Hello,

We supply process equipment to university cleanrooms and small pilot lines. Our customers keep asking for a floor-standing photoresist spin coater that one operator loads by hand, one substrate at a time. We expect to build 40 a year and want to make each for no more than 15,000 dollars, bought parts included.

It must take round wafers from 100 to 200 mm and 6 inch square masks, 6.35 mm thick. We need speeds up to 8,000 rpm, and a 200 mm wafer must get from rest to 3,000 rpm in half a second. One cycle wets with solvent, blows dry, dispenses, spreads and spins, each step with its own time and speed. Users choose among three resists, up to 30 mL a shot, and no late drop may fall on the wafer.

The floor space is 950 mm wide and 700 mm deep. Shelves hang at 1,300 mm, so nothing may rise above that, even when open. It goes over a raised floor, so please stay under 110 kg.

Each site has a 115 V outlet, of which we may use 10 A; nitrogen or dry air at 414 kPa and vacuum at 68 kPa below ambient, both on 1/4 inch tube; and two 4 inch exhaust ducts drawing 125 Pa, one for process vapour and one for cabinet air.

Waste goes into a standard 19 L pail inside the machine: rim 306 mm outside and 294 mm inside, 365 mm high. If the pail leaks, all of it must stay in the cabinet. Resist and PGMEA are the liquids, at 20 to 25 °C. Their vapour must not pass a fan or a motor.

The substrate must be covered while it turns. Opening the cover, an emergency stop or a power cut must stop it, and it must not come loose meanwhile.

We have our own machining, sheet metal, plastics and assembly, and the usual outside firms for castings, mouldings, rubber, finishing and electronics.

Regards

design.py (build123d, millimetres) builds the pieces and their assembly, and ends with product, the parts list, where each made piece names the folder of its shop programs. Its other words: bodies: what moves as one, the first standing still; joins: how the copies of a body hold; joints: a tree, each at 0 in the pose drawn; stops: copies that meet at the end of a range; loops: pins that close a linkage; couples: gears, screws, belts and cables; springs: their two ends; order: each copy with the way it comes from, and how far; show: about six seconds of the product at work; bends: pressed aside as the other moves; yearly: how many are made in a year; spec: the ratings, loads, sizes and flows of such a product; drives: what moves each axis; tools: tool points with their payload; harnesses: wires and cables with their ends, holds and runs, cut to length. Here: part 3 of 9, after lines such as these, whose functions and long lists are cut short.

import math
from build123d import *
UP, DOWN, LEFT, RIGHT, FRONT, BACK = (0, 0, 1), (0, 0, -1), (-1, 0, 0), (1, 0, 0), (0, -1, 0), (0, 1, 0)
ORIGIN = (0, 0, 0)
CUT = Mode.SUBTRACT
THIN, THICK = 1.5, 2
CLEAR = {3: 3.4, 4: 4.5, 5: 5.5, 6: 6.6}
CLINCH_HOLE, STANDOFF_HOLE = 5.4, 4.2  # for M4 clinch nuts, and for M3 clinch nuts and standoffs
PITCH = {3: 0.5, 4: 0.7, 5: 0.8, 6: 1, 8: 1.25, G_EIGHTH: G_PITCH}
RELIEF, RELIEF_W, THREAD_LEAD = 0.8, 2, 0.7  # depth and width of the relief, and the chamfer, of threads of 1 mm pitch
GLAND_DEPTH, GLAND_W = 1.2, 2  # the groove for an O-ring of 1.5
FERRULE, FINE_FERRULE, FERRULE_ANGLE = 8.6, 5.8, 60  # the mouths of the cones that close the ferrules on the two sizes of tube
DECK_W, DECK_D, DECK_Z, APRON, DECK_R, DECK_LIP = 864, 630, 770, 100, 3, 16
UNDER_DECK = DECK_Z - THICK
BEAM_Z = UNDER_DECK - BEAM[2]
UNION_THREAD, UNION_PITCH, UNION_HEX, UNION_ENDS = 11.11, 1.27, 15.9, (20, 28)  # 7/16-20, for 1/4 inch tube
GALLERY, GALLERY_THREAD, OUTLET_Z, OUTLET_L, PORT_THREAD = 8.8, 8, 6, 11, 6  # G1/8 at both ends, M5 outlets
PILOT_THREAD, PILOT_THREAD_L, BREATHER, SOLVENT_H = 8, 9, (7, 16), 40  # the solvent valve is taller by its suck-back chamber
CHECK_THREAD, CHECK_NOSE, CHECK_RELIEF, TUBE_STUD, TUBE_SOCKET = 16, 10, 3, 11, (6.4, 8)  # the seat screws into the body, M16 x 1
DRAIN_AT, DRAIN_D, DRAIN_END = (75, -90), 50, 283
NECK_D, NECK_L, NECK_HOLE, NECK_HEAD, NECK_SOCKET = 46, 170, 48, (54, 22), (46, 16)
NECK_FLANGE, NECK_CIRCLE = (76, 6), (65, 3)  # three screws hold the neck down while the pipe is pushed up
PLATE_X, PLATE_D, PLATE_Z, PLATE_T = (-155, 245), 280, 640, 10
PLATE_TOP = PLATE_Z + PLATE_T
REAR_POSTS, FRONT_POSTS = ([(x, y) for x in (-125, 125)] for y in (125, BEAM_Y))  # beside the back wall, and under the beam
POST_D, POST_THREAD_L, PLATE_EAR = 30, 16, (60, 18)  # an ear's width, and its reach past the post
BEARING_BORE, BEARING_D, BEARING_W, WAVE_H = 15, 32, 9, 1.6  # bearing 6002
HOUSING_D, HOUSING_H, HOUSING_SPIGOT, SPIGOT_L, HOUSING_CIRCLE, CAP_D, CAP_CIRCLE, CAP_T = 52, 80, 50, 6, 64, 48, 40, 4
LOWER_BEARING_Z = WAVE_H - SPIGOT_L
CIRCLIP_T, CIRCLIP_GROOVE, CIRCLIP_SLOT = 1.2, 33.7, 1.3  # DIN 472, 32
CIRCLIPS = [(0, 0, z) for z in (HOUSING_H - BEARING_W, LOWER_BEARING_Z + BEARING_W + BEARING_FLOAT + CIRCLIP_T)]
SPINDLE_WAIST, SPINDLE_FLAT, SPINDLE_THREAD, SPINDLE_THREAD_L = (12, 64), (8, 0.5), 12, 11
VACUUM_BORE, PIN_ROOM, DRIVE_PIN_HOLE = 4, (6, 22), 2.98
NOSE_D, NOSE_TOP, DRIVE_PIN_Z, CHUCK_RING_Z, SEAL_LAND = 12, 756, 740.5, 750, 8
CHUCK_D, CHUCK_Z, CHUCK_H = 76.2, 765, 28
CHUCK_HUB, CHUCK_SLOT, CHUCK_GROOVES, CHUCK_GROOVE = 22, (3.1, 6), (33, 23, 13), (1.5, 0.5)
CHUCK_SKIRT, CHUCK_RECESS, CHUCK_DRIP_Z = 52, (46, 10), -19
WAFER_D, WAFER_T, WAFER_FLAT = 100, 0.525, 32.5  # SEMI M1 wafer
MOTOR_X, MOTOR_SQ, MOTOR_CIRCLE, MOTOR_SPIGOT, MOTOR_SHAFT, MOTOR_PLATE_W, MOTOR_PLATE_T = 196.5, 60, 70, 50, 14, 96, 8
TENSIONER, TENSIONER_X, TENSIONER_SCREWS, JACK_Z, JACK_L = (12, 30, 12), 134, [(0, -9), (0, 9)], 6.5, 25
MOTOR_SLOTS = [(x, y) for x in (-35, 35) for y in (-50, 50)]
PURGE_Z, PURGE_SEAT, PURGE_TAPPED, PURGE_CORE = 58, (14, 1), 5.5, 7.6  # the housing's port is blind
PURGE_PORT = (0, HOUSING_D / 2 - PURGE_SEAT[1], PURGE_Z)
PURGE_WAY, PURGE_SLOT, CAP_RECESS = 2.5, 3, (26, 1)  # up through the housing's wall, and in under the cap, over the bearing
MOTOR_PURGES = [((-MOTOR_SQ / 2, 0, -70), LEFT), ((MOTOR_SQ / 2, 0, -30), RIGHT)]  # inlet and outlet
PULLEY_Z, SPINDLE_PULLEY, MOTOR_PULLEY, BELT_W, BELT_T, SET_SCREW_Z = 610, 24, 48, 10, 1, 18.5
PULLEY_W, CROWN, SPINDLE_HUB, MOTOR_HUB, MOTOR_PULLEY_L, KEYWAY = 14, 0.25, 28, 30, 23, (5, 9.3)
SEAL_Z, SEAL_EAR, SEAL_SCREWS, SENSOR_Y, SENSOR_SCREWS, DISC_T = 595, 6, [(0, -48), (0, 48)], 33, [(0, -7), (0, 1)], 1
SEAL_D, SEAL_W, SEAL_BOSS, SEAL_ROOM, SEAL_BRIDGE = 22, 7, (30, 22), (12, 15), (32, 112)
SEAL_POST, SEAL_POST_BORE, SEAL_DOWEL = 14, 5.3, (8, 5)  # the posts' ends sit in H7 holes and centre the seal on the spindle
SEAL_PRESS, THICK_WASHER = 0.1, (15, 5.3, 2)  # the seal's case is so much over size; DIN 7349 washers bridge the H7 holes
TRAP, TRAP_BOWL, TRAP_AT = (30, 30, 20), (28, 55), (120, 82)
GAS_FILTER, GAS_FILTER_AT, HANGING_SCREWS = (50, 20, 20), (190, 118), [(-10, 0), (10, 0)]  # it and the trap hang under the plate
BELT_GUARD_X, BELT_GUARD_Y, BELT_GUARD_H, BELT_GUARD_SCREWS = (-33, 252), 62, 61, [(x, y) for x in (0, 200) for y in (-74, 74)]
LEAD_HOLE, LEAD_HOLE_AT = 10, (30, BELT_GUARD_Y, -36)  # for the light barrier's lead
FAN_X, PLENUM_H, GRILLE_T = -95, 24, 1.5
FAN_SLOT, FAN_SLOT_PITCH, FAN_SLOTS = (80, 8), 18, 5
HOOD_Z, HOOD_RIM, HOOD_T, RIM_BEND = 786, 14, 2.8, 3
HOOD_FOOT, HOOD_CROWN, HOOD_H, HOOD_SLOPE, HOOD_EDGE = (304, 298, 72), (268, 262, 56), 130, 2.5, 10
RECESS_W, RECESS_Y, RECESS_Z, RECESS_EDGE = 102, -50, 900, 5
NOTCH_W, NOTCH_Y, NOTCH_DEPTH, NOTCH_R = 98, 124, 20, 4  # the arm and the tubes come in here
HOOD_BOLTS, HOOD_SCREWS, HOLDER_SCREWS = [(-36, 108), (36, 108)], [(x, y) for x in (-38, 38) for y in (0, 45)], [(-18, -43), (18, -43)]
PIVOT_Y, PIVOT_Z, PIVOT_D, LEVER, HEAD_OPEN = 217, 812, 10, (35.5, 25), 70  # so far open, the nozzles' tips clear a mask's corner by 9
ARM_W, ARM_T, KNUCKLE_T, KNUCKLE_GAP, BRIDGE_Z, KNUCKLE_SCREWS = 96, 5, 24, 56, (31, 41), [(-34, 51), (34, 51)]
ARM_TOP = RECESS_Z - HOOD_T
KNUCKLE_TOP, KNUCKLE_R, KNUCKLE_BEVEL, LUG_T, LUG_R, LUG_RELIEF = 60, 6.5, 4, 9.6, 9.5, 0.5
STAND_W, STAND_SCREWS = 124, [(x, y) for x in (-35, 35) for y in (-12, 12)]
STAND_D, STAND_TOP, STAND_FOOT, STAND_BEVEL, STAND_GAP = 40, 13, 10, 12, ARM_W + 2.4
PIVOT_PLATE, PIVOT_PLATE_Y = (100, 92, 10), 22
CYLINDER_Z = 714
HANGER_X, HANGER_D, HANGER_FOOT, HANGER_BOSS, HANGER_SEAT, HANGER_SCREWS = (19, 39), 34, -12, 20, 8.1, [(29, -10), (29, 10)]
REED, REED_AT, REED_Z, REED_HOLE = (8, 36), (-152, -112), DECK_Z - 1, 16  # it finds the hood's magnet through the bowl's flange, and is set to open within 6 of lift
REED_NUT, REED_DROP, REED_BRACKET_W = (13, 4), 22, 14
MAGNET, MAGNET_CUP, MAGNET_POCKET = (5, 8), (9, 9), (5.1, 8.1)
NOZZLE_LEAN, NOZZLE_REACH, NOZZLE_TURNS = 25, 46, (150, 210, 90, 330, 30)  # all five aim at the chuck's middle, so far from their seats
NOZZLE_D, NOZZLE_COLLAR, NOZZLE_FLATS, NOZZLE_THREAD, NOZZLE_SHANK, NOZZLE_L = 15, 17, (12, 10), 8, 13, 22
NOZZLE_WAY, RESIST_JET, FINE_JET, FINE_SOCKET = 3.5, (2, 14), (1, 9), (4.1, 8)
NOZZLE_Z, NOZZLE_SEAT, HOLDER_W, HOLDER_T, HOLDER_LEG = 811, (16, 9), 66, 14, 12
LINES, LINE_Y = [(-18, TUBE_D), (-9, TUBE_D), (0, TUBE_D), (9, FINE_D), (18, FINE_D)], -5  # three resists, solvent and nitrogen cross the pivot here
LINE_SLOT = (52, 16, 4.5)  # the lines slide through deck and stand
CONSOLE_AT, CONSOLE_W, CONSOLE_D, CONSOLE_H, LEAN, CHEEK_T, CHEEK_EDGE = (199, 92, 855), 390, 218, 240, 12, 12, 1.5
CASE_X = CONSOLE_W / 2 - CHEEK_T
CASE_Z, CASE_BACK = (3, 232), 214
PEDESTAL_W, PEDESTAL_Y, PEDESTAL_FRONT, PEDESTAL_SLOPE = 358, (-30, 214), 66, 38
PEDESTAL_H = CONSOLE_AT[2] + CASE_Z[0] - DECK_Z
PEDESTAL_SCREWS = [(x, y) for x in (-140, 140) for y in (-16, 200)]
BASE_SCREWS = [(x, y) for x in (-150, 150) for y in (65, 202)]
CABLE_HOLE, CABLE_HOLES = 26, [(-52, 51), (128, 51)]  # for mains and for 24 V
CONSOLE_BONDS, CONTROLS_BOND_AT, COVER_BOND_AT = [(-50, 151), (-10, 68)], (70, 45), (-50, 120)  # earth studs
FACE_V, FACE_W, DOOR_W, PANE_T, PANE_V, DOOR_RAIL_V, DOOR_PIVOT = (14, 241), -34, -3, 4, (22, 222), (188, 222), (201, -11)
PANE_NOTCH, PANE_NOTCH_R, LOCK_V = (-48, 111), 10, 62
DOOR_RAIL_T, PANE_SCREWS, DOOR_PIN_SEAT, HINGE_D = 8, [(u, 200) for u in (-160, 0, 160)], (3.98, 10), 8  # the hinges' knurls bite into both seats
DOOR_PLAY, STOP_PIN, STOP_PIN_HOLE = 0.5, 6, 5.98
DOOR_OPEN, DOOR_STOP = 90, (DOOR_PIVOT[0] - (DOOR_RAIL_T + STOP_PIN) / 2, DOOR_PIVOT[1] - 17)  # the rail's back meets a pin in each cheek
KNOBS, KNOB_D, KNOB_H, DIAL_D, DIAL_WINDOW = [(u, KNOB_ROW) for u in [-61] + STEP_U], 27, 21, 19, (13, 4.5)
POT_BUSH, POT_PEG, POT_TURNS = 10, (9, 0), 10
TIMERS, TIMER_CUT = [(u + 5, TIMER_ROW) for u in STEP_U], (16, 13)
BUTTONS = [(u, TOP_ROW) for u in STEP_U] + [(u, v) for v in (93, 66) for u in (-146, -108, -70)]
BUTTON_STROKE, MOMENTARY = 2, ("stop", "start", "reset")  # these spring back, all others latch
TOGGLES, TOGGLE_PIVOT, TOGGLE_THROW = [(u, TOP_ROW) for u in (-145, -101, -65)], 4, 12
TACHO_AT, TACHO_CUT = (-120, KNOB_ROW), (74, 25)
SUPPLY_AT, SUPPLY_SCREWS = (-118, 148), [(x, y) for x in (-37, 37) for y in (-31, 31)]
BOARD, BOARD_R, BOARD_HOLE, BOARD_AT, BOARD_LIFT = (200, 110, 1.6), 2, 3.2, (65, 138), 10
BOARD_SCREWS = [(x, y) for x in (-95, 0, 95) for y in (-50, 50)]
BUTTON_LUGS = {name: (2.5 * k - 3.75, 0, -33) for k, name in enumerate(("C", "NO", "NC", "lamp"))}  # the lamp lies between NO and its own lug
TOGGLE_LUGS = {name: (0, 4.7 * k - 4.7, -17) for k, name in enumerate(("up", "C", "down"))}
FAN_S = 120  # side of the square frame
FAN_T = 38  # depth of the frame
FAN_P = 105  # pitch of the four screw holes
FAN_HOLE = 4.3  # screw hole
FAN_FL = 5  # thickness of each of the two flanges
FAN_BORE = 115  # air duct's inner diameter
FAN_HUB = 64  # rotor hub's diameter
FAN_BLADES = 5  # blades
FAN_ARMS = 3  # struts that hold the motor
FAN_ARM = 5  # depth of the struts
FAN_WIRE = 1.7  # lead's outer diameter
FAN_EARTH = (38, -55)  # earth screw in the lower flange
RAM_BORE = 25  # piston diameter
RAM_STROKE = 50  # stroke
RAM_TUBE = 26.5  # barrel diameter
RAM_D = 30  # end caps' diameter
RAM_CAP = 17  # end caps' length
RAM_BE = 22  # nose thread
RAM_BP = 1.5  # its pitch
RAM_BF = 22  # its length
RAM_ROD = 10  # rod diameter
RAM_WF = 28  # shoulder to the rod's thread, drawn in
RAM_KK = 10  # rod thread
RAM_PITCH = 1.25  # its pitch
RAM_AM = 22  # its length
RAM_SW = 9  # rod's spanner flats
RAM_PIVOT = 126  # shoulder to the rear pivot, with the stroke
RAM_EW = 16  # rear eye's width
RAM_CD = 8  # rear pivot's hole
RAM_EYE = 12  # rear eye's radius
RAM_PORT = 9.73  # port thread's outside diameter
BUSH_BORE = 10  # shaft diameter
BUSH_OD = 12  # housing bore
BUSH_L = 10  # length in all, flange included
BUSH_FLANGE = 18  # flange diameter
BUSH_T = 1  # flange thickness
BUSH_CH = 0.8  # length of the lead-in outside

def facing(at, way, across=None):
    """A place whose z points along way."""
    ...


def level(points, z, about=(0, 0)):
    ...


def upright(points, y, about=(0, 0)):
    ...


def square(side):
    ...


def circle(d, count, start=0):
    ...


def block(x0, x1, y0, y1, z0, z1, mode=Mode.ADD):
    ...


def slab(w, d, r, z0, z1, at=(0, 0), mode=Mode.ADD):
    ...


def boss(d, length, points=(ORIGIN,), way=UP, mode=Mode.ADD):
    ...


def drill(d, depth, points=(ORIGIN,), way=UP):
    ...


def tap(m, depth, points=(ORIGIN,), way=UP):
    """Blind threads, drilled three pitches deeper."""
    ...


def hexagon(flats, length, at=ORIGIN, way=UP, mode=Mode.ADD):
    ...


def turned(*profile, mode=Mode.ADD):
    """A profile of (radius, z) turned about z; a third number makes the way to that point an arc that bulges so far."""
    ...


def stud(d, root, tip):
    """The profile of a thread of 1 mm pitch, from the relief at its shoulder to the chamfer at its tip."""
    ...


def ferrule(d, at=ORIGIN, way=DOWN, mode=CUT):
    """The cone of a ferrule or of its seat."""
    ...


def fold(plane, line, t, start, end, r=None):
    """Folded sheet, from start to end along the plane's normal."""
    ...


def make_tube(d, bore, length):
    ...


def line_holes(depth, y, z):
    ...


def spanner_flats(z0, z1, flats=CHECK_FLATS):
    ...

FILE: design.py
def make_fan_frame():
    with BuildPart() as frame:
        with BuildSketch(Plane.XY, Plane.XY.offset(FAN_T - FAN_FL)):
            RectangleRounded(FAN_S, FAN_S, (FAN_S - FAN_P) * 0.42)
        extrude(amount=FAN_FL)
        with Locations((0, 0, FAN_T / 2)):
            Cylinder(FAN_S / 2 - 0.2, FAN_T)
            Cylinder(FAN_BORE / 2, FAN_T, mode=Mode.SUBTRACT)
        with Locations((0, 0, FAN_ARM / 2)):
            Cylinder(FAN_HUB / 2, FAN_ARM)  # motor's base, with the circuit board inside
        reach = (FAN_BORE + 1 - FAN_HUB) / 2 + 1
        for k in range(FAN_ARMS):
            with Locations(Location((0, 0, 0), (0, 0, 360 / FAN_ARMS * k - 90)) * Location((FAN_HUB / 2 - 1 + reach / 2, 0, FAN_ARM / 2))):
                Box(reach, 2 * FAN_WIRE + 1.4, FAN_ARM)
        with Locations(*[(x, y, FAN_T / 2) for x in (-FAN_P / 2, FAN_P / 2) for y in (-FAN_P / 2, FAN_P / 2)]):
            Cylinder(FAN_HOLE / 2, FAN_T, mode=Mode.SUBTRACT)
        with Locations((0, -FAN_HUB / 2 + 1 - FAN_S / 2, FAN_WIRE / 2)):
            Box(2 * FAN_WIRE + 0.1, FAN_S, FAN_WIRE + 0.1, mode=Mode.SUBTRACT)  # the leads' channel, out through the flange
        drill(4, FAN_FL, level([FAN_EARTH], 0))
    return frame.part


def make_fan_rotor():
    low, high = FAN_ARM + 0.4, FAN_T - 0.5
    tall, tip = high - low - 0.8, FAN_BORE / 2 - 0.012 * FAN_S - 0.1
    with BuildPart() as blade:
        for r, lean in ((FAN_HUB / 2 - 0.6, 48), (tip + 2, 28)):
            c, s = math.cos(math.radians(lean)), math.sin(math.radians(lean))
            half = tall / s / 2 * 0.94
            with BuildSketch(Plane((r, 0, (low + high) / 2), (0, c, s), (1, 0, 0))):
                with BuildLine():
                    ThreePointArc((-half, 0), (0, half * 0.14 + 0.5 + FAN_S / 150), (half, 0))
                    ThreePointArc((half, 0), (0, half * 0.14), (-half, 0))
                make_face()
        loft()
        with Locations((0, 0, (low + high) / 2)):
            Cylinder(tip, high - low, mode=Mode.INTERSECT)
    with BuildPart() as rotor:
        with Locations((0, 0, (low + high) / 2)):
            Cylinder(FAN_HUB / 2, high - low)
        fillet(rotor.edges().group_by(Axis.Z)[-1], FAN_HUB * 0.04)
        for k in range(FAN_BLADES):
            add(blade.part.rotate(Axis.Z, 360 / FAN_BLADES * k))
    return rotor.part


def make_fan_leads():
    start, end = -FAN_HUB / 2 + 0.9, -FAN_S / 2 - 12  # the first 12 mm of about 300
    with BuildPart() as leads:
        with Locations(*[Location((x, (start + end) / 2, FAN_WIRE / 2), (90, 0, 0)) for x in (-FAN_WIRE / 2, FAN_WIRE / 2)]):
            Cylinder(FAN_WIRE / 2 - 0.02, start - end)
    return leads.part


# ---------------------------------------------------------------- spindle drive

def make_drive_plate():
    wide, past = PLATE_EAR
    with BuildPart() as p:
        slab(PLATE_X[1] - PLATE_X[0], PLATE_D, 10, 0, PLATE_T, (sum(PLATE_X) / 2, 0))
        for x, y in FRONT_POSTS:
            slab(wide, past - y, 10, 0, PLATE_T, (x, (y - past) / 2))
        slab(MOTOR_SQ + 12, MOTOR_SQ + 18, 6, 0, PLATE_T, (MOTOR_X, 0), CUT)
        with BuildSketch():  # the fan draws through these slots
            with Locations((FAN_X, 0)):
                with GridLocations(1, FAN_SLOT_PITCH, 1, FAN_SLOTS):
                    SlotOverall(*FAN_SLOT)
        extrude(amount=PLATE_T, mode=CUT)
        drill(HOUSING_SPIGOT, PLATE_T)
        drill(SEAL_DOWEL[0], PLATE_T, level(SEAL_SCREWS, 0))  # H7
        drill(NECK_HOLE, PLATE_T, level([DRAIN_AT], 0))
        drill(CLEAR[6], PLATE_T, level(REAR_POSTS + FRONT_POSTS, 0))
        drill(CLEAR[4], PLATE_T, level(HANGING_SCREWS, 0, TRAP_AT) + level(HANGING_SCREWS, 0, GAS_FILTER_AT))
        drill(5, PLATE_T, level(circle(HOUSING_CIRCLE, 4, 45), 0) + level(MOTOR_SLOTS, 0, (MOTOR_X, 0)) + level(TENSIONER_SCREWS, 0, (TENSIONER_X, 0)))  # M5
        drill(4, PLATE_T, level(square(FAN_P), 0, (FAN_X, 0)) + level(BELT_GUARD_SCREWS, 0) + level(circle(*NECK_CIRCLE), 0, DRAIN_AT))  # M4
    return p.part


def make_post(length):
    with BuildPart() as p:
        boss(POST_D, length)
        chamfer(p.edges().filter_by(GeomType.CIRCLE), 0.5)
        tap(6, POST_THREAD_L)
        tap(6, POST_THREAD_L, [(0, 0, length)], DOWN)
    return p.part


def make_drive_post():
    return make_post(UNDER_DECK - PLATE_TOP)


def make_short_drive_post():
    return make_post(BEAM_Z - PLATE_TOP)


def make_spindle_housing():
    """The flange seats on z = 0; the upper bearing is fixed between circlip and cap, the lower floats on the wave washer, under a second circlip."""
    r, seat, spigot, end = HOUSING_D / 2, BEARING_D / 2, HOUSING_SPIGOT / 2 - 0.02, -SPIGOT_L
    with BuildPart() as p:
        turned((seat + 0.5, end), (spigot - 0.5, end), (spigot, end + 0.5), (spigot, 0), (38.5, 0), (39, 0.5), (39, 7.5), (38.5, 8), (r, 8), (r, HOUSING_H - 0.5), (r - 0.5, HOUSING_H),
               (seat + 0.5, HOUSING_H), (seat, HOUSING_H - 0.5), (seat, end + 0.5))  # bore 32 H7
        drill(CIRCLIP_GROOVE, CIRCLIP_SLOT, CIRCLIPS, DOWN)
        drill(CLEAR[5], 8, level(circle(HOUSING_CIRCLE, 4, 45), 0))
        tap(3, 8, level(circle(CAP_CIRCLE, 3), HOUSING_H), DOWN)
        tap(3, 8, level(circle(CAP_CIRCLE, 3), end))
        drill(*PURGE_SEAT, [PURGE_PORT], BACK)
        for d, depth in ((5, PURGE_TAPPED), (5 - PITCH[5], PURGE_CORE)):  # M5
            drill(d, depth, [PURGE_PORT], FRONT)
        drill(PURGE_WAY, HOUSING_H - PURGE_Z, [(0, CAP_CIRCLE / 2, PURGE_Z)])
    return p.part


def make_circlip():
    r = CIRCLIP_GROOVE / 2
    with BuildPart() as p:
        with BuildSketch():
            Circle(r)
            with Locations((0, -0.6)):
                Circle(r - 2.6, mode=CUT)
            with Locations((-5.8, -12.7), (5.8, -12.7)):  # lugs for the pliers
                Circle(2.4)
                Circle(1.25, mode=CUT)
            Rectangle(6.6, 2 * r, align=(Align.CENTER, Align.MAX), mode=CUT)
        extrude(amount=-CIRCLIP_T)
    return p.part


def make_bearing_cap():
    """In the upper one, purge gas comes in by the slot and leaves round the spindle, so that it keeps vapour from the bearing without passing through it."""
    r, recess, deep = CAP_D / 2, CAP_RECESS[0] / 2, CAP_RECESS[1]
    with BuildPart() as p:
        turned((recess, 0), (r, 0), (r, CAP_T - 0.5), (r - 0.5, CAP_T), (10.3, CAP_T), (10.3, deep), (recess, deep))
        with BuildSketch():
            SlotCenterPoint((0, CAP_CIRCLE / 4), (0, CAP_CIRCLE / 2), PURGE_SLOT)
        extrude(amount=deep, mode=CUT)
        drill(CLEAR[3], CAP_T, level(circle(CAP_CIRCLE, 3), 0))
    return p.part


def make_spindle():
    """The housing's flange is z = 0. Bearing seats 15 k5; the seal's land is hardened and ground."""
    seat, nose, land, (low, high), (wide, deep) = BEARING_BORE / 2, NOSE_D / 2 - 0.02, SEAL_LAND / 2, SPINDLE_WAIST, SPINDLE_FLAT
    top, pulley, foot = NOSE_TOP - PLATE_TOP, PULLEY_Z - PLATE_TOP, SEAL_Z - PLATE_TOP - 12
    with BuildPart() as p:
        turned((0, foot), (land - 0.6, foot), (land, foot + 1.5), (land, pulley - SPINDLE_THREAD_L), *stud(SPINDLE_THREAD, pulley + RELIEF_W, pulley - SPINDLE_THREAD_L)[::-1],
               (seat - 0.4, pulley + RELIEF_W), (seat, pulley + RELIEF_W + 1), (seat, low), (seat - 0.25, low + 1), (seat - 0.25, high - 1), (seat, high),
               (seat, HOUSING_H - 1.5), (seat - 0.3, HOUSING_H - 1.5), (seat - 0.3, HOUSING_H), (10, HOUSING_H), (10, HOUSING_H + CAP_T), (nose, HOUSING_H + CAP_T), (nose, top - 1.5), (nose - 0.7, top), (0, top))
        drill(VACUUM_BORE, top - foot, [(0, 0, foot)])
        drill(DRIVE_PIN_HOLE, 20, [(-10, 0, DRIVE_PIN_Z - PLATE_TOP)], RIGHT)
        drill(*PIN_ROOM, [(0, 0, top)], DOWN)  # vacuum passes on both sides of the pin
        block(-seat, seat, -seat, deep - seat, pulley + SET_SCREW_Z - wide / 2, pulley + SET_SCREW_Z + wide / 2, CUT)  # for the pulley's set screw
    return p.part


def make_spindle_nut():
    with BuildPart() as p:
        turned((SPINDLE_THREAD / 2, 0), (8.5, 0), (11, 2.5), (11, 8), (SPINDLE_THREAD / 2, 8))
        with PolarLocations(11, 3, 60):
            Box(4, 3, 20, mode=CUT)
        with Locations(*[facing((x, y, 4.6), (x, y, 0), UP) for x, y in circle(22, 3)]):
            Cylinder(2, 2, mode=CUT)  # its locking screws
    return p.part


def make_bearing_spacer():
    return make_tube(19.5, BEARING_BORE + 0.1, HOUSING_H - LOWER_BEARING_Z - 2 * BEARING_W)


def make_wave_washer():
    rise = (WAVE_H - 0.4) / 2
    rims = [Edge.make_spline([(x, y, rise + rise * math.cos(3 * math.atan2(y, x))) for x, y in circle(d, 36)], periodic=True) for d in (26.4, 31.6)]
    with BuildPart() as p:
        extrude(Face.make_surface_from_curves(*rims), amount=0.4, dir=UP)
    return p.part


def crowned(d):
    """The rim that keeps a flat belt in its middle."""
    return [(d / 2 - CROWN, 0), (d / 2 - CROWN, PULLEY_W, CROWN)]


def make_spindle_pulley():
    hub, bore, top = SPINDLE_HUB / 2, BEARING_BORE / 2 + 0.01, PLATE_TOP + LOWER_BEARING_Z - PULLEY_Z
    with BuildPart() as p:
        turned((bore, 0), *crowned(SPINDLE_PULLEY), (hub, PULLEY_W), (hub, 24), (9.75, 24), (9.75, top), (bore + 0.3, top), (bore, top - 0.3))
        drill(4, hub, [(0, 0, SET_SCREW_Z)], FRONT)  # M4
    return p.part


def make_motor_pulley():
    hub, bore, top = MOTOR_HUB / 2, MOTOR_SHAFT / 2 + 0.01, MOTOR_PULLEY_L
    with BuildPart() as p:
        turned((bore, 0), *crowned(MOTOR_PULLEY), (hub, PULLEY_W), (hub, top - 0.5), (hub - 0.5, top), (bore + 0.3, top), (bore, top - 0.3))
        block(-KEYWAY[0] / 2, KEYWAY[0] / 2, 0, KEYWAY[1], 0, top, CUT)  # DIN 6885
        drill(4, hub, [(0, 0, SET_SCREW_Z)], BACK)  # M4
    return p.part


def make_belt():
    slant = math.asin((MOTOR_PULLEY - SPINDLE_PULLEY) / 2 / MOTOR_X)
    s, c = math.sin(slant), math.cos(slant)
    with BuildPart() as p:
        with BuildSketch():
            for off, mode in ((BELT_T, Mode.ADD), (0, CUT)):
                a, b = SPINDLE_PULLEY / 2 + off, MOTOR_PULLEY / 2 + off
                with BuildLine():
                    small = ThreePointArc((-a * s, a * c), (-a, 0), (-a * s, -a * c))
                    large = ThreePointArc((MOTOR_X - b * s, -b * c), (MOTOR_X + b, 0), (MOTOR_X - b * s, b * c))
                    Line(small @ 1, large @ 0)
                    Line(large @ 1, small @ 0)
                make_face(mode=mode)
        extrude(amount=BELT_W)
    return p.part


def make_belt_guard():
    """It hangs under z = 0; the fan closes its open end."""
    (x0, x1), y, z = BELT_GUARD_X, BELT_GUARD_Y, -BELT_GUARD_H
    with BuildPart() as p:
        fold(Plane.YZ, [(-y, -5), (-y, z), (y, z), (y, -5)], THIN, x0, x1 - 5)
        fold(Plane.XZ, [(x0, z), (x1, z), (x1, -5)], THIN, 5 - y, y - 5)
        for x, _ in BELT_GUARD_SCREWS[::2]:
            fold(Plane.YZ, [(-y - 20, -THIN), (-y, -THIN), (-y, z), (y, z), (y, -THIN), (y + 20, -THIN)], THIN, x - 20, x + 20)
        drill(CLEAR[4], THIN, level(BELT_GUARD_SCREWS, 0), DOWN)
        drill(32, THIN, [(0, 0, z)])
        drill(LEAD_HOLE, THIN, [LEAD_HOLE_AT], FRONT)
    return p.part


def make_fan_grille():
    with BuildPart() as p:
        with BuildSketch():
            for r in range(58, 10, -8):
                Circle(r)
                Circle(r - 2, mode=CUT)
            for turn in (-45, 45):
                Rectangle(FAN_P * math.sqrt(2), 4, rotation=turn)
            with Locations(*square(FAN_P)):
                Circle(5)
                Circle(CLEAR[4] / 2, mode=CUT)
        extrude(amount=-GRILLE_T)
    return p.part

def make_encoder_disc():
    with BuildPart() as p:
        with BuildSketch():
            Circle(28)
            Circle(6.05, mode=CUT)
            with PolarLocations(24.5, 60):
                Rectangle(4, 1.1, mode=CUT)
        extrude(amount=DISC_T)
    return p.part


def make_light_barrier():
    disc = PULLEY_Z - SEAL_Z - 0.5
    with BuildPart() as p:
        block(-6, 6, -12, 6, 0, disc + 5.5)
        block(-6, 6, -12, -3, disc - 1.5, disc + 1.5, CUT)
        drill(3, 8, level(SENSOR_SCREWS, 0))
    return p.part


def make_seal_housing():
    """Its top is z = 0."""
    with BuildPart() as p:
        slab(*SEAL_BRIDGE, 8, -SEAL_EAR, 0)
        boss(*SEAL_BOSS, way=DOWN)
        drill(SEAL_D, SEAL_W, way=DOWN)  # H8, for the shaft seal 8 x 22 x 7
        drill(*SEAL_ROOM, way=DOWN)
        drill(5, SEAL_BOSS[1], way=DOWN)  # M5 vacuum port
        drill(SEAL_DOWEL[0], SEAL_EAR, level(SEAL_SCREWS, 0), DOWN)  # H7
        drill(CLEAR[3], SEAL_EAR, level(SENSOR_SCREWS, 0, (0, SENSOR_Y)), DOWN)
    return p.part


def make_seal_post():
    """It stands on the seal housing at z = 0."""
    r, bore, end, long, top = SEAL_POST / 2, SEAL_POST_BORE / 2, SEAL_DOWEL[0] / 2 - 0.01, SEAL_DOWEL[1], PLATE_Z - SEAL_Z
    with BuildPart() as p:
        turned((bore, -long), (end - 0.4, -long), (end, 0.4 - long), (end, 0), (r, 0), (r, top), (end, top), (end, top + long - 0.4), (end - 0.4, top + long), (bore, top + long))
    return p.part


def make_vacuum_seal():
    """A PTFE lip without a spring, clamped in a steel case; it points toward the air."""
    land, r = SEAL_LAND / 2, (SEAL_D + SEAL_PRESS) / 2
    with BuildPart() as p:
        turned((land + 1, 0), (r - 0.5, 0), (r, 0.5), (r, SEAL_W), (land + 3, SEAL_W), (land + 3, 2.5), (land + 1.3, 2.5), (land + 0.5, 4), (land + 0.5, 5), (land, 5), (land, 3.8), (land + 1, 1.8))
    return p.part


def make_filter_head(w, d, h):
    """It hangs under z = 0; its M5 ports lie on the x axis."""
    with BuildPart() as p:
        slab(w, d, 3, -h, 0)
        drill(2.5, w, [(-w / 2, 0, -h / 2)], RIGHT)
        for side in (-1, 1):
            drill(5, PORT_THREAD, [(side * w / 2, 0, -h / 2)], (-side, 0, 0))
        drill(4, 7.2, level(HANGING_SCREWS, 0), DOWN)
    return p.part


def make_liquid_trap():
    with BuildPart() as p:
        add(make_filter_head(*TRAP))
        boss(*TRAP_BOWL, [(0, 0, -TRAP[2])], DOWN)
        fillet(p.edges().group_by(Axis.Z)[0], 8)
    return p.part


def make_motor_plate():
    with BuildPart() as p:
        with BuildSketch():
            RectangleRounded(MOTOR_PLATE_W, 118, 6)
            Circle(MOTOR_SPIGOT / 2 + 0.01, mode=CUT)
            with Locations(*MOTOR_SLOTS):
                SlotCenterToCenter(8, CLEAR[5], mode=CUT)  # to tension the belt
            with PolarLocations(MOTOR_CIRCLE / 2, 4, 45):
                Circle(2.5, mode=CUT)  # M5
        extrude(amount=MOTOR_PLATE_T)
    return p.part


def make_tension_block():
    """Its screw pushes the motor plate out until the belt pulls with 230 N, which carries three times the rated torque."""
    w, d, h = TENSIONER
    with BuildPart() as p:
        slab(w, d, 2, 0, h)
        drill(CLEAR[5], h, level(TENSIONER_SCREWS, 0))
        drill(5, w, [(-w / 2, 0, JACK_Z)], RIGHT)  # M5
    return p.part


def make_motor_case():
    with BuildPart() as p:
        block(-MOTOR_SQ / 2, MOTOR_SQ / 2, -MOTOR_SQ / 2, MOTOR_SQ / 2, -83, 0)
        chamfer(p.edges().filter_by(Axis.Z), 3.6)
        block(-28, 28, -28, 28, -100, -83)  # encoder cover
        drill(11, 100, level(circle(MOTOR_CIRCLE, 4, 45), -7.5), DOWN)
        boss(MOTOR_SPIGOT, 3)
        drill(CLEAR[5], 8, level(circle(MOTOR_CIRCLE, 4, 45), 0), DOWN)
        for z in (-55, -75):  # plug bases
            block(-9, 9, 21, 38, z - 5.5, z + 5.5)
        drill(MOTOR_SHAFT + 0.2, 83, [(0, 0, 3)], DOWN)
        drill(20, 44, [(0, 0, -28)], DOWN)  # the room round the rotor
        for mouth, way in MOTOR_PURGES:
            for d, depth in ((5, PORT_THREAD), (2.5, MOTOR_SQ / 2)):  # M5
                drill(d, depth, [mouth], tuple(-Vector(way)))
    return p.part


def make_motor_shaft():
    with BuildPart() as p:
        boss(MOTOR_SHAFT, 105, [(0, 0, -75)])
        chamfer(p.edges().group_by(Axis.Z)[-1], 0.5)
        block(-2.5, 2.5, 2, 9, 8.5, 26.5)  # key
    return p.part


def chuck_recess():
    return Pos(0, 0, CHUCK_DRIP_Z) * make_tube(CHUCK_RECESS[0], CHUCK_HUB, CHUCK_RECESS[1])


def make_chuck():
    """Its face is z = 0: wafer chuck 76.2. What runs in under it drips off the skirt onto the shaft guard's cone, and so goes to the drain."""
    r, hub, bore, seat, (wide, deep) = CHUCK_D / 2, CHUCK_HUB / 2, NOSE_D / 2, NOSE_TOP - CHUCK_Z, CHUCK_GROOVE
    with BuildPart() as p:
        turned((1.5, 0), (r - 0.3, 0), (r, -0.3), (r, -3), (CHUCK_SKIRT / 2, -6), (CHUCK_SKIRT / 2, CHUCK_DRIP_Z), (hub, CHUCK_DRIP_Z),
               (hub, 0.5 - CHUCK_H), (hub - 0.5, -CHUCK_H), (bore + 0.5, -CHUCK_H), (bore, 1 - CHUCK_H), (bore, seat), (1.5, seat))
        add(chuck_recess(), mode=CUT)
        drill(NOSE_D + 2 * GLAND_DEPTH, GLAND_W, [(0, 0, CHUCK_RING_Z - CHUCK_Z - GLAND_W / 2)])
        block(-hub, hub, -CHUCK_SLOT[0] / 2, CHUCK_SLOT[0] / 2, -CHUCK_H, CHUCK_SLOT[1] - CHUCK_H, CUT)  # takes the drive pin
        with BuildSketch():  # vacuum grooves
            for groove in CHUCK_GROOVES:
                Circle(groove + wide / 2)
                Circle(groove - wide / 2, mode=CUT)
            for turn in (0, 90):
                Rectangle(2 * CHUCK_GROOVES[0], wide, rotation=turn)
        extrude(amount=-deep, mode=CUT)
    return p.part


def make_wafer():
    with BuildPart() as p:
        boss(WAFER_D, WAFER_T)
        block(-WAFER_D, WAFER_D, -WAFER_D, -math.sqrt(WAFER_D ** 2 - WAFER_FLAT ** 2) / 2, 0, WAFER_T, CUT)
    return p.part


# ---------------------------------------------------------------- process head

def hood_form(inset):
    """The hood's solid form, so far under its outer face."""
    floor = RECESS_Z - HOOD_Z - inset
    with BuildPart() as recess:
        for z, flare in ((floor, 0.7 * inset), (floor + 40, 0.7 * inset + 14)):
            with BuildSketch(Plane.XY.offset(z)):
                with Locations((0, RECESS_Y + 150)):
                    RectangleRounded(RECESS_W + 2 * flare, 300 + 2 * flare, 10 + flare)
        loft(ruled=True)
        fillet(recess.edges().group_by(Axis.Z)[0], 3 + inset)
    with BuildPart() as form:
        for plane, (w, d, r) in ((Plane.XY, HOOD_FOOT), (Plane(Pos(0, 0, HOOD_H - inset) * Rot(HOOD_SLOPE, 0, 0)), HOOD_CROWN)):
            with BuildSketch(plane):
                RectangleRounded(w - 2 * inset, d - 2 * inset, r - inset)
        loft(ruled=True)
        fillet(form.faces().sort_by(Axis.Z)[-1].edges(), HOOD_EDGE - inset)
        add(recess.part, mode=CUT)
        fillet(form.edges(Select.NEW), RECESS_EDGE - inset)
    return form.part


def make_hood():
    w, d, r = HOOD_FOOT
    outer, inner, under = hood_form(0), hood_form(HOOD_T), ARM_TOP - HOOD_Z
    with BuildPart() as p:
        add(outer)
        slab(w + 2 * HOOD_RIM, d + 2 * HOOD_RIM, r + HOOD_RIM, 0, HOOD_T)
        rim = p.faces().filter_by(Plane.XY).sort_by(Axis.Z)[1]
        fillet(rim.inner_wires()[0].edges(), RIM_BEND)
        add(inner, mode=CUT)
        fillet(p.faces().sort_by(Axis.Z)[0].inner_wires()[0].edges(), RIM_BEND + HOOD_T)
        slab(NOTCH_W, d / 2, NOTCH_R, under - NOTCH_DEPTH, HOOD_H + HOOD_EDGE, (0, NOTCH_Y + d / 4), CUT)
        drill(CLEAR[6], 10, level(HOOD_BOLTS, under))
        drill(CLEAR[3], 10, level(HOOD_SCREWS + HOLDER_SCREWS, under))
    return p.part


def make_head_arm():
    """Its top is z = 0, on the spindle's axis."""
    back = PIVOT_Y + ARM_T
    with BuildPart() as p:
        fold(Plane.YZ, [(back, PIVOT_Z + BRIDGE_Z[1] - ARM_TOP), (back, 0), (RECESS_Y, 0)], ARM_T, -ARM_W / 2, ARM_W / 2, 6)
        drill(CLEAR[6], ARM_T, level(HOOD_BOLTS, 0), DOWN)
        drill(3, ARM_T, level(HOOD_SCREWS, 0), DOWN)  # M3
        drill(CLEAR[3], ARM_T, level(HOLDER_SCREWS, 0), DOWN)
        drill(CLEAR[5], ARM_T, upright(KNUCKLE_SCREWS, back, (0, PIVOT_Z - ARM_TOP)), FRONT)
    return p.part


NOZZLES = [Pos(0, 0, CHUCK_Z - NOZZLE_Z) * Rot(0, 0, turn) * Rot(0, NOZZLE_LEAN, 0) * Pos(0, 0, NOZZLE_REACH) for turn in NOZZLE_TURNS]
NOZZLE_TOP = NOZZLE_COLLAR + TUBE_STUD


def make_nozzle_holder():
    """The top of its shelf is z = 0."""
    x, top = HOLDER_W / 2, ARM_TOP - ARM_T - NOZZLE_Z
    with BuildPart() as p:
        block(-x, x, RECESS_Y, x, -HOLDER_T, 0)
        block(-x, x, RECESS_Y, RECESS_Y + HOLDER_LEG, 0, top)
        with Locations(*NOZZLES):
            drill(*NOZZLE_SEAT)
            drill(NOZZLE_THREAD, HOLDER_T, way=DOWN)  # M8
        tap(3, 11, level(HOLDER_SCREWS, top), DOWN)
    return p.part


def make_nozzle(tail, socket, cone, jet):
    """Its collar seats on z = 0. tail: the thread for the compression nut; socket: the tube's; cone: the ferrule's; jet: its bore and length."""
    r, (flats, low), (bore, long) = NOZZLE_D / 2, NOZZLE_FLATS, jet
    with BuildPart() as p:
        turned((0, -NOZZLE_L), (bore / 2 + 0.75, -NOZZLE_L), *stud(NOZZLE_THREAD, 0, -NOZZLE_SHANK)[::-1], (r, 0), (r, NOZZLE_COLLAR), *stud(tail, NOZZLE_COLLAR, NOZZLE_TOP), (0, NOZZLE_TOP))
        for d, depth in (socket, (NOZZLE_WAY, NOZZLE_TOP + NOZZLE_L - long), (bore, NOZZLE_TOP + NOZZLE_L)):
            drill(d, depth, [(0, 0, NOZZLE_TOP)], DOWN)
        ferrule(cone, (0, 0, NOZZLE_TOP))
        spanner_flats(low, NOZZLE_COLLAR, flats)
    return p.part


def make_resist_nozzle():
    return make_nozzle(UNION_THREAD, TUBE_SOCKET, FERRULE, RESIST_JET)


def make_fine_nozzle():
    return make_nozzle(PILOT_THREAD, FINE_SOCKET, FINE_FERRULE, FINE_JET)


def pivot_holes(t, x=0, y=0):
    """Down from z = 0, about the head's pivot: for the cylinder's rod, the lines, and the screws of stand and hanger."""
    drill(34, t, [(x, y + LEVER[0] + 2, 0)], DOWN)
    slab(*LINE_SLOT, -t, 0, (x, y + LINE_Y), CUT)
    drill(CLEAR[5], t, pivot_screws(0, x, y), DOWN)


def pivot_screws(z, x=0, y=0):
    return level(STAND_SCREWS, z, (x, y)) + level(HANGER_SCREWS, z, (x, y + LEVER[0]))


def make_pivot_plate():
    """It lies under the deck, at z = 0, and leads the cylinder's force from hanger to stand."""
    w, d, t = PIVOT_PLATE
    with BuildPart() as p:
        slab(w, d, 8, -t, 0, (0, PIVOT_PLATE_Y))
        pivot_holes(t)
    return p.part


def make_pivot_stand():
    """The pivot is the x axis."""
    foot, x, y = DECK_Z - PIVOT_Z, STAND_W / 2, STAND_D / 2
    with BuildPart() as p:
        block(-x, x, -y, y, foot, STAND_TOP)
        chamfer(p.edges().filter_by(Axis.X).group_by(Axis.Z)[-1], STAND_BEVEL)
        block(-STAND_GAP / 2, STAND_GAP / 2, -y, y, foot + STAND_FOOT, STAND_TOP, CUT)
        drill(PIVOT_D, STAND_W, [(-x, 0, 0)], RIGHT)
        drill(5, STAND_FOOT, level(STAND_SCREWS, foot))  # M5
        drill(4, STAND_TOP, [(side * (x - 6), 0, 0) for side in (-1, 1)])  # M4
        slab(*LINE_SLOT, foot, foot + STAND_FOOT, (0, LINE_Y), CUT)
    return p.part


def make_head_knuckle():
    """The pivot is the x axis; the lines pass between the ears and through the bridge, and the cylinder works on the lug."""
    y, z = LEVER
    x, t = ARM_W / 2, KNUCKLE_T / 2
    with BuildPart() as p:
        block(-x, x, -t, t, -t, KNUCKLE_TOP)
        chamfer(p.edges().filter_by(Axis.X).group_by(Axis.Z)[0], KNUCKLE_BEVEL)
        block(-x, x, -t, ARM_T, BRIDGE_Z[1], KNUCKLE_TOP, CUT)  # the arm's seat
        block(-LUG_T / 2, LUG_T / 2, t, y + LUG_R, z - LUG_R, BRIDGE_Z[1])
        chamfer(p.edges().filter_by(Axis.X).group_by(Axis.Y)[-1], KNUCKLE_BEVEL)
        with BuildSketch(Plane.XZ):
            RectangleRounded(KNUCKLE_GAP, 2 * BRIDGE_Z[0], KNUCKLE_R)
        extrude(amount=t + LUG_RELIEF, both=True, mode=CUT)
        drill(BUSH_OD, ARM_W, [(-x, 0, 0)], RIGHT)
        drill(PIVOT_D, LUG_T, [(-LUG_T / 2, y, z)], RIGHT)
        drill(CLEAR[5], KNUCKLE_T, upright(KNUCKLE_SCREWS, -t), BACK)
        line_holes(BRIDGE_Z[1] - BRIDGE_Z[0], LINE_Y, BRIDGE_Z[0])
    return p.part


def make_pin(d, length):
    with BuildPart() as p:
        boss(d, length)
        chamfer(p.edges().filter_by(GeomType.CIRCLE), d / 10)
    return p.part


def make_pivot_pin():
    return make_pin(PIVOT_D - 0.04, (STAND_W - KNUCKLE_GAP) / 2 - 4)


def make_pivot_bush():
    with BuildPart() as bush:
        with Locations((0, 0, BUSH_T - BUSH_L)):
            Cylinder(BUSH_OD / 2, BUSH_L, align=(Align.CENTER, Align.CENTER, Align.MIN))
        chamfer(bush.edges().filter_by(GeomType.CIRCLE).sort_by(Axis.Z)[0], BUSH_CH, BUSH_CH * math.tan(math.radians(30)), reference=bush.faces().filter_by(GeomType.CYLINDER)[0])
        Cylinder(BUSH_FLANGE / 2, BUSH_T, align=(Align.CENTER, Align.CENTER, Align.MIN))
        Cylinder(BUSH_BORE / 2, 3 * BUSH_L, mode=Mode.SUBTRACT)
        rims = bush.edges().filter_by(GeomType.CIRCLE)
        chamfer(rims.group_by(Axis.Z)[-1].sort_by(SortBy.RADIUS)[0], 0.3 * BUSH_T)
        fillet(rims.group_by(Axis.Z)[-1].sort_by(SortBy.RADIUS)[-1], 0.2 * BUSH_T)
    return bush.part


def make_cylinder_hanger():
    """The cylinder's eye lies on the origin."""
    top = UNDER_DECK - PIVOT_PLATE[2] - CYLINDER_Z + RAM_PIVOT
    with BuildPart() as p:
        block(*HANGER_X, -HANGER_D / 2, HANGER_D / 2, HANGER_FOOT, top)
        boss(HANGER_BOSS, HANGER_X[0] - HANGER_SEAT, [(HANGER_SEAT, 0, 0)], RIGHT)
        tap(6, 14, [(HANGER_SEAT, 0, 0)], RIGHT)
        tap(5, 12, level(HANGER_SCREWS, top), DOWN)
    return p.part


def make_reed_switch():
    """A threaded barrel, with its face on z = 0; the lead leaves toward -z."""
    with BuildPart() as p:
        boss(*REED, way=DOWN)
        chamfer(p.edges().filter_by(GeomType.CIRCLE), 0.5)
    return p.part


def make_reed_bracket():
    """It hangs under z = 0; the switch stands on the z axis."""
    with BuildPart() as p:
        fold(Plane.YZ, [(-38, -THICK), (-20, -THICK), (-20, -REED_DROP), (9, -REED_DROP)], THICK, -REED_BRACKET_W / 2, REED_BRACKET_W / 2)
        drill(REED[0] + 0.2, THICK, [(0, 0, -REED_DROP)])
    return p.part


def make_magnet_cup():
    """It is welded under the hood's rim, at z = 0, and shuts the magnet in."""
    with BuildPart() as p:
        boss(*MAGNET_CUP, way=DOWN)
        drill(*MAGNET_POCKET, way=DOWN)
    return p.part


def make_hood_magnet():
    with BuildPart() as p:
        boss(*MAGNET)
        chamfer(p.edges().filter_by(GeomType.CIRCLE), 0.2)
    return p.part


def make_shoulder_screw(length):
    top = length + 5.5
    with BuildPart() as p:
        turned((0, -11), (3, -11), (3, 0), (3.98, 0), (3.98, length), (6.5, length), (6.5, top), (0, top))
        hexagon(4, 3.3, (0, 0, top), DOWN, CUT)
    return p.part


def make_head_cylinder():
    end = RAM_EYE - RAM_PIVOT  # rear cap's face
    with BuildPart() as body:
        with Locations((0, 0, -RAM_CAP / 2), (0, 0, end + RAM_CAP / 2)):
            Cylinder(RAM_D / 2, RAM_CAP)
        chamfer(body.edges(), 0.5)
        with Locations((0, 0, end / 2)):
            Cylinder(RAM_TUBE / 2, -end - RAM_CAP)
        with Locations((0, 0, -RAM_CAP + 1), (0, 0, end + RAM_CAP - 1)):
            Cylinder(RAM_TUBE / 2 + 0.5, 4)  # barrel rolled into the caps
        with Locations((0, 0, RAM_BF / 2)):
            Cylinder(RAM_BE / 2, RAM_BF)
        chamfer(body.edges().group_by(Axis.Z)[-1], RAM_BP * 0.6)
        with Locations((0, 0, end - RAM_EYE / 2)):
            Box(RAM_EW, 2 * RAM_EYE, RAM_EYE)
        with Locations(Location((0, 0, -RAM_PIVOT), (0, 90, 0))):
            Cylinder(RAM_EYE, RAM_EW)
            Cylinder(RAM_CD / 2, 2 * RAM_EW, mode=Mode.SUBTRACT)
        with Locations((0, 0, end / 2)):
            Cylinder(RAM_BORE / 2, -end - 2 * RAM_CAP, mode=Mode.SUBTRACT)
        with Locations((0, 0, RAM_BF - RAM_CAP)):
            Cylinder(RAM_ROD / 2 + 0.1, 2 * RAM_BF, mode=Mode.SUBTRACT)
        with Locations(Location((0, RAM_D / 2, -RAM_CAP / 2), (90, 0, 0)), Location((0, RAM_D / 2, end + RAM_CAP / 2), (90, 0, 0))):
            Cylinder(RAM_PORT / 2, 10, mode=Mode.SUBTRACT)
    return body.part


def make_head_cylinder_rod():
    low = RAM_EYE - RAM_PIVOT + RAM_CAP + 0.1
    with BuildPart() as rod:
        with Locations((0, 0, low)):
            Cylinder(RAM_BORE / 2 - 0.1, -RAM_CAP - RAM_STROKE - low - 0.1, align=(Align.CENTER, Align.CENTER, Align.MIN))  # piston
            Cylinder(RAM_ROD / 2, RAM_WF - low, align=(Align.CENTER, Align.CENTER, Align.MIN))
        flat = RAM_WF - RAM_BF - 0.5
        with Locations((RAM_SW, 0, RAM_WF - flat / 2), (-RAM_SW, 0, RAM_WF - flat / 2)):
            Box(RAM_SW, RAM_ROD, flat, mode=Mode.SUBTRACT)  # spanner flats
        with Locations((0, 0, RAM_WF + RAM_AM / 2)):
            Cylinder(RAM_KK / 2, RAM_AM)
        chamfer(rod.edges().group_by(Axis.Z)[-1], RAM_PITCH * 0.6)
    return rod.part


def make_rod_clevis():
    """ISO 8140; its pin is the x axis."""
    with BuildPart() as p:
        block(-10, 10, -10, 10, -26, 12)
        chamfer(p.edges().filter_by(Axis.X).group_by(Axis.Z)[-1], 5)
        boss(18, 14, [(0, 0, -40)])
        drill(10, 20, [(0, 0, -40)])
        block(-5.05, 5.05, -10, 10, -20, 12, CUT)
        drill(PIVOT_D, 20, [(-10, 0, 0)], RIGHT)
    return p.part


def make_clevis_pin():
    with BuildPart() as p:
        turned((0, -12), (7, -12), (7, -10), (4.97, -10), (4.97, 10.1), (4, 10.1), (4, 11.15), (4.97, 11.15), (4.97, 13), (0, 13))
    return p.part


def make_e_clip():
    with BuildPart() as p:
        boss(16, 1)
        drill(8, 1)
        block(0, 8, -3.4, 3.4, 0, 1, CUT)
    return p.part


# ---------------------------------------------------------------- console

SIN, COS = math.sin(math.radians(LEAN)), math.cos(math.radians(LEAN))
FACE = Plane(ORIGIN, RIGHT, (0, -COS, SIN))
OUT, INWARD = (0, -COS, SIN), (0, COS, -SIN)


def leaning(v, w):
    """(y, z) of a point on the console's face."""
    return v * SIN - w * COS, v * COS + w * SIN


def at_height(z, w):
    return leaning((z - w * SIN) / COS, w)


BASE_NUTS = [(y, CASE_Z[0] + 13) for y in (70, 170)]
COVER_NUTS = [(y, CASE_Z[1] - 13) for y in (110, 160)] + [(CASE_BACK - 13, 60)]
FACE_NUTS = [leaning(v, FACE_W - 13) for v in (70, 180)]


def across(points, x):
    return [(x, y, z) for y, z in points]


def pedestal_line():
    y0, y1 = PEDESTAL_Y
    return [(y1, 0), (y1, PEDESTAL_H), (y0 + PEDESTAL_SLOPE, PEDESTAL_H), (y0, PEDESTAL_FRONT), (y0, 0)]


def make_pedestal():
    y0, y1 = PEDESTAL_Y
    with BuildPart() as p:
        fold(Plane.YZ, [(y1 - 22, 0), *pedestal_line(), (y0 + 22, 0)], THIN, -PEDESTAL_W / 2 + THIN, PEDESTAL_W / 2 - THIN)
        drill(CLINCH_HOLE, THIN, level(PEDESTAL_SCREWS, THIN) + level(BASE_SCREWS, PEDESTAL_H), DOWN)
        drill(CABLE_HOLE + 8, THIN, level(CABLE_HOLES, PEDESTAL_H), DOWN)
        drill(10, THIN, level(SUPPLY_SCREWS, PEDESTAL_H, SUPPLY_AT), DOWN)
    return p.part


def make_pedestal_end():
    with BuildPart() as p:
        with BuildSketch(Plane.YZ) as outline:
            Polygon(*pedestal_line(), align=None)
            fillet(outline.vertices(), 2 * THIN)
        extrude(amount=THIN / 2, both=True)
    return p.part


def make_console_cheek():
    with BuildPart() as p:
        with BuildSketch(Plane.YZ) as outline:
            Polygon((0, 0), (CONSOLE_D, 0), (CONSOLE_D, CONSOLE_H), at_height(CONSOLE_H, 0), align=None)
            fillet(outline.vertices(), 5)
        extrude(amount=CHEEK_T / 2, both=True)
        fillet(p.edges().filter_by(Axis.X, reverse=True), CHEEK_EDGE)
        drill(CLEAR[4], CHEEK_T, across(BASE_NUTS + COVER_NUTS + FACE_NUTS, -CHEEK_T / 2), RIGHT)
        drill(HINGE_D, CHEEK_T, across([leaning(*DOOR_PIVOT)], -CHEEK_T / 2), RIGHT)
        drill(STOP_PIN_HOLE, CHEEK_T, across([leaning(*DOOR_STOP)], -CHEEK_T / 2), RIGHT)
    return p.part


def make_console_base():
    z, w, x = CASE_Z[0], DOOR_W - PANE_T, CASE_X
    with BuildPart() as p:
        fold(Plane.YZ, [leaning(27, w), at_height(z, w), (18, z)], THICK, 0.3 - x, x - 0.3)
        block(5 - x, x - 5, 18, 22, z, z + THICK)  # between the bend reliefs
        fold(Plane.XZ, [(-x, z + 21), (-x, z), (x, z), (x, z + 21)], THICK, 3 - CASE_BACK, -22)
        drill(CLINCH_HOLE, 2 * x, across(BASE_NUTS, -x), RIGHT)
        drill(CLEAR[4], THICK, level(BASE_SCREWS, z))
        drill(CLEAR[3], THICK, level(SUPPLY_SCREWS, z, SUPPLY_AT))
        drill(STANDOFF_HOLE, THICK, level(BOARD_SCREWS, z, BOARD_AT))
        drill(CABLE_HOLE, THICK, level(CABLE_HOLES, z))
        drill(4, THICK, level(CONSOLE_BONDS, z))
    return p.part


def make_console_cover():
    z, y, x = CASE_Z[1], CASE_BACK, CASE_X
    with BuildPart() as p:
        fold(Plane.YZ, [(y, CASE_Z[0]), (y, z), at_height(z, DOOR_W), leaning(PANE_V[1] + 3, DOOR_W)], THICK, 0.3 - x, x - 0.3)
        for side in (-1, 1):  # bend reliefs
            block(side * x, side * (x - 5), 95, 174, z - 3, z, CUT)
            block(side * x, side * (x - 5), y - 3, y, 37, 83, CUT)
        fold(Plane.XZ, [(x, z - 21), (x, z), (-x, z), (-x, z - 21)], THICK, -172, -97)
        fold(Plane.XY, [(x, y - 21), (x, y), (-x, y), (-x, y - 21)], THICK, 39, 81)
        drill(CLINCH_HOLE, 2 * x, across(COVER_NUTS, -x), RIGHT)
        drill(4, THICK, upright([COVER_BOND_AT], y), FRONT)
        with BuildSketch(Plane.XZ.offset(-y)):  # vents
            with Locations((0, 120)):
                with GridLocations(14, 120, 18, 2):
                    SlotOverall(40, 4, rotation=90)
        extrude(amount=THICK, mode=CUT)
    return p.part


def make_control_panel():
    """Its face is z = 0, in the console's (u, v). It shuts off the wiring from base to cover."""
    x = CASE_X
    with BuildPart() as p:
        block(0.5 - x + THICK, x - 0.5 - THICK, *FACE_V, -THICK, 0)
        for side in (-1, 1):  # bend reliefs
            block(side * x, side * (x - 5), 48, 200, -THICK, 0, CUT)
        fold(Plane.XZ, [(x, -21), (x, 0), (-x, 0), (-x, -21)], THICK, -198, -50)
        drill(CLINCH_HOLE, 2 * x, [FACE.to_local_coords(Vector(-x, y, z)) - Vector(0, 0, FACE_W) for y, z in FACE_NUTS], RIGHT)
        drill(16.2, THICK, level(BUTTONS, 0), DOWN)
        drill(POT_BUSH + 0.3, THICK, level(KNOBS, 0), DOWN)
        drill(3, THICK, level(KNOBS, 0, POT_PEG), DOWN)  # the potentiometers' pegs
        drill(6.2, THICK, level(TOGGLES, 0), DOWN)
        drill(4, THICK, level([CONTROLS_BOND_AT], 0), DOWN)
        with BuildSketch():
            with Locations(*TIMERS):
                Rectangle(*TIMER_CUT)
            with Locations(TACHO_AT):
                Rectangle(*TACHO_CUT)
        extrude(amount=-THICK, mode=CUT)
    return p.part


def make_door_pane():
    """Its face is z = 0, in the console's (u, v). One corner is cut away, so that the main buttons can be worked while it is locked."""
    x, (low, high), (u, v) = CASE_X - 1, PANE_V, PANE_NOTCH
    with BuildPart() as p:
        with BuildSketch() as outline:
            Polygon((u, low), (x, low), (x, high), (-x, high), (-x, v), (u, v), align=None)
            notch, *corners = outline.vertices().sort_by_distance((u, v))
            fillet(corners, 2)
            fillet(outline.vertices().sort_by_distance(notch)[0], PANE_NOTCH_R)
        extrude(amount=-PANE_T)
        drill(CLEAR[3], PANE_T, level(PANE_SCREWS, 0), DOWN)
        with BuildSketch():
            with Locations((0, LOCK_V)):
                Circle(8.1)
                Rectangle(13.7, 20, mode=Mode.INTERSECT)
        extrude(amount=-PANE_T, mode=CUT)
    return p.part


def make_door_rail():
    """The pane lies on z = 0."""
    x = CASE_X - DOOR_PLAY
    with BuildPart() as p:
        block(-x, x, *DOOR_RAIL_V, -DOOR_RAIL_T, 0)
        drill(3, DOOR_RAIL_T, level(PANE_SCREWS, 0), DOWN)  # M3
        for side in (-1, 1):
            drill(*DOOR_PIN_SEAT, [(side * x, DOOR_PIVOT[0], -DOOR_RAIL_T / 2)], (-side, 0, 0))
    return p.part


def make_hinge_barrel():
    """A friction hinge that is pressed into the cheek, whose inner face is z = 0."""
    with BuildPart() as p:
        add(make_pin(HINGE_D, CHEEK_T))
        drill(DOOR_PIN_SEAT[0], CHEEK_T - 2)  # its clips grip the shaft
    return p.part


def make_hinge_shaft():
    with BuildPart() as p:
        with Locations((0, 0, 1 - DOOR_PIN_SEAT[1])):
            add(make_pin(4, DOOR_PIN_SEAT[1] + CHEEK_T - 3.2))
    return p.part


def make_lock_barrel():
    with BuildPart() as p:
        boss(16, 8, way=DOWN)
        block(-6.75, 6.75, -8, 8, -8, 0, Mode.INTERSECT)
        turned((0, 0), (9.5, 0), (9.5, 2), (8.3, 3.5), (0, 3.5))
        drill(11.1, 12, [(0, 0, -8)])
    return p.part


def make_lock_plug():
    with BuildPart() as p:
        boss(11, 11.7, [(0, 0, -8.2)])
        block(-1.1, 1.1, -3.4, 3.4, -4, 3.5, CUT)
        boss(14, 2, [(0, 0, -10.2)])
        block(-7, 7, -18, 0, -10.2, -8.2)  # cranked cam
        block(-7, 7, -43, -16, -8.7, -6.7)
        fillet(p.edges().filter_by(Axis.Z).group_by(Axis.Y)[0], 3)
        hexagon(7, 3, (0, 0, -10.2), DOWN)
    return p.part


def make_button_body():
    with BuildPart() as p:
        slab(25, 19, 1, 0, 6)
        slab(21.4, 15.4, 1, 3 - BUTTON_STROKE, 6, mode=CUT)
        boss(16, 14, way=DOWN)
        block(-5, 5, -5, 5, -28, -14)
        for x, _, z in BUTTON_LUGS.values():
            block(x - 0.25, x + 0.25, -1.4, 1.4, z, -28)
    return p.part


def make_button_lens():
    with BuildPart() as p:
        slab(21, 15, 1, 3, 9)
        chamfer(p.edges().group_by(Axis.Z)[-1], 0.6)
    return p.part


def make_toggle_switch():
    with BuildPart() as p:
        block(-4, 4, -6.5, 6.5, -12, -THICK)
        for _, y, z in TOGGLE_LUGS.values():
            block(-1, 1, y - 0.4, y + 0.4, z, -12)
        turned((0, -THICK), (3, -THICK), (3, 6), (2, 6), (2, TOGGLE_PIVOT - 2), (0, TOGGLE_PIVOT - 2))
    return p.part


def make_toggle_lever():
    with BuildPart() as p:
        turned((0, TOGGLE_PIVOT), (1.2, TOGGLE_PIVOT), (1.7, 15), (1, 16), (0, 16))
        with Locations((0, 0, TOGGLE_PIVOT)):
            Sphere(1.95)
    return p.part
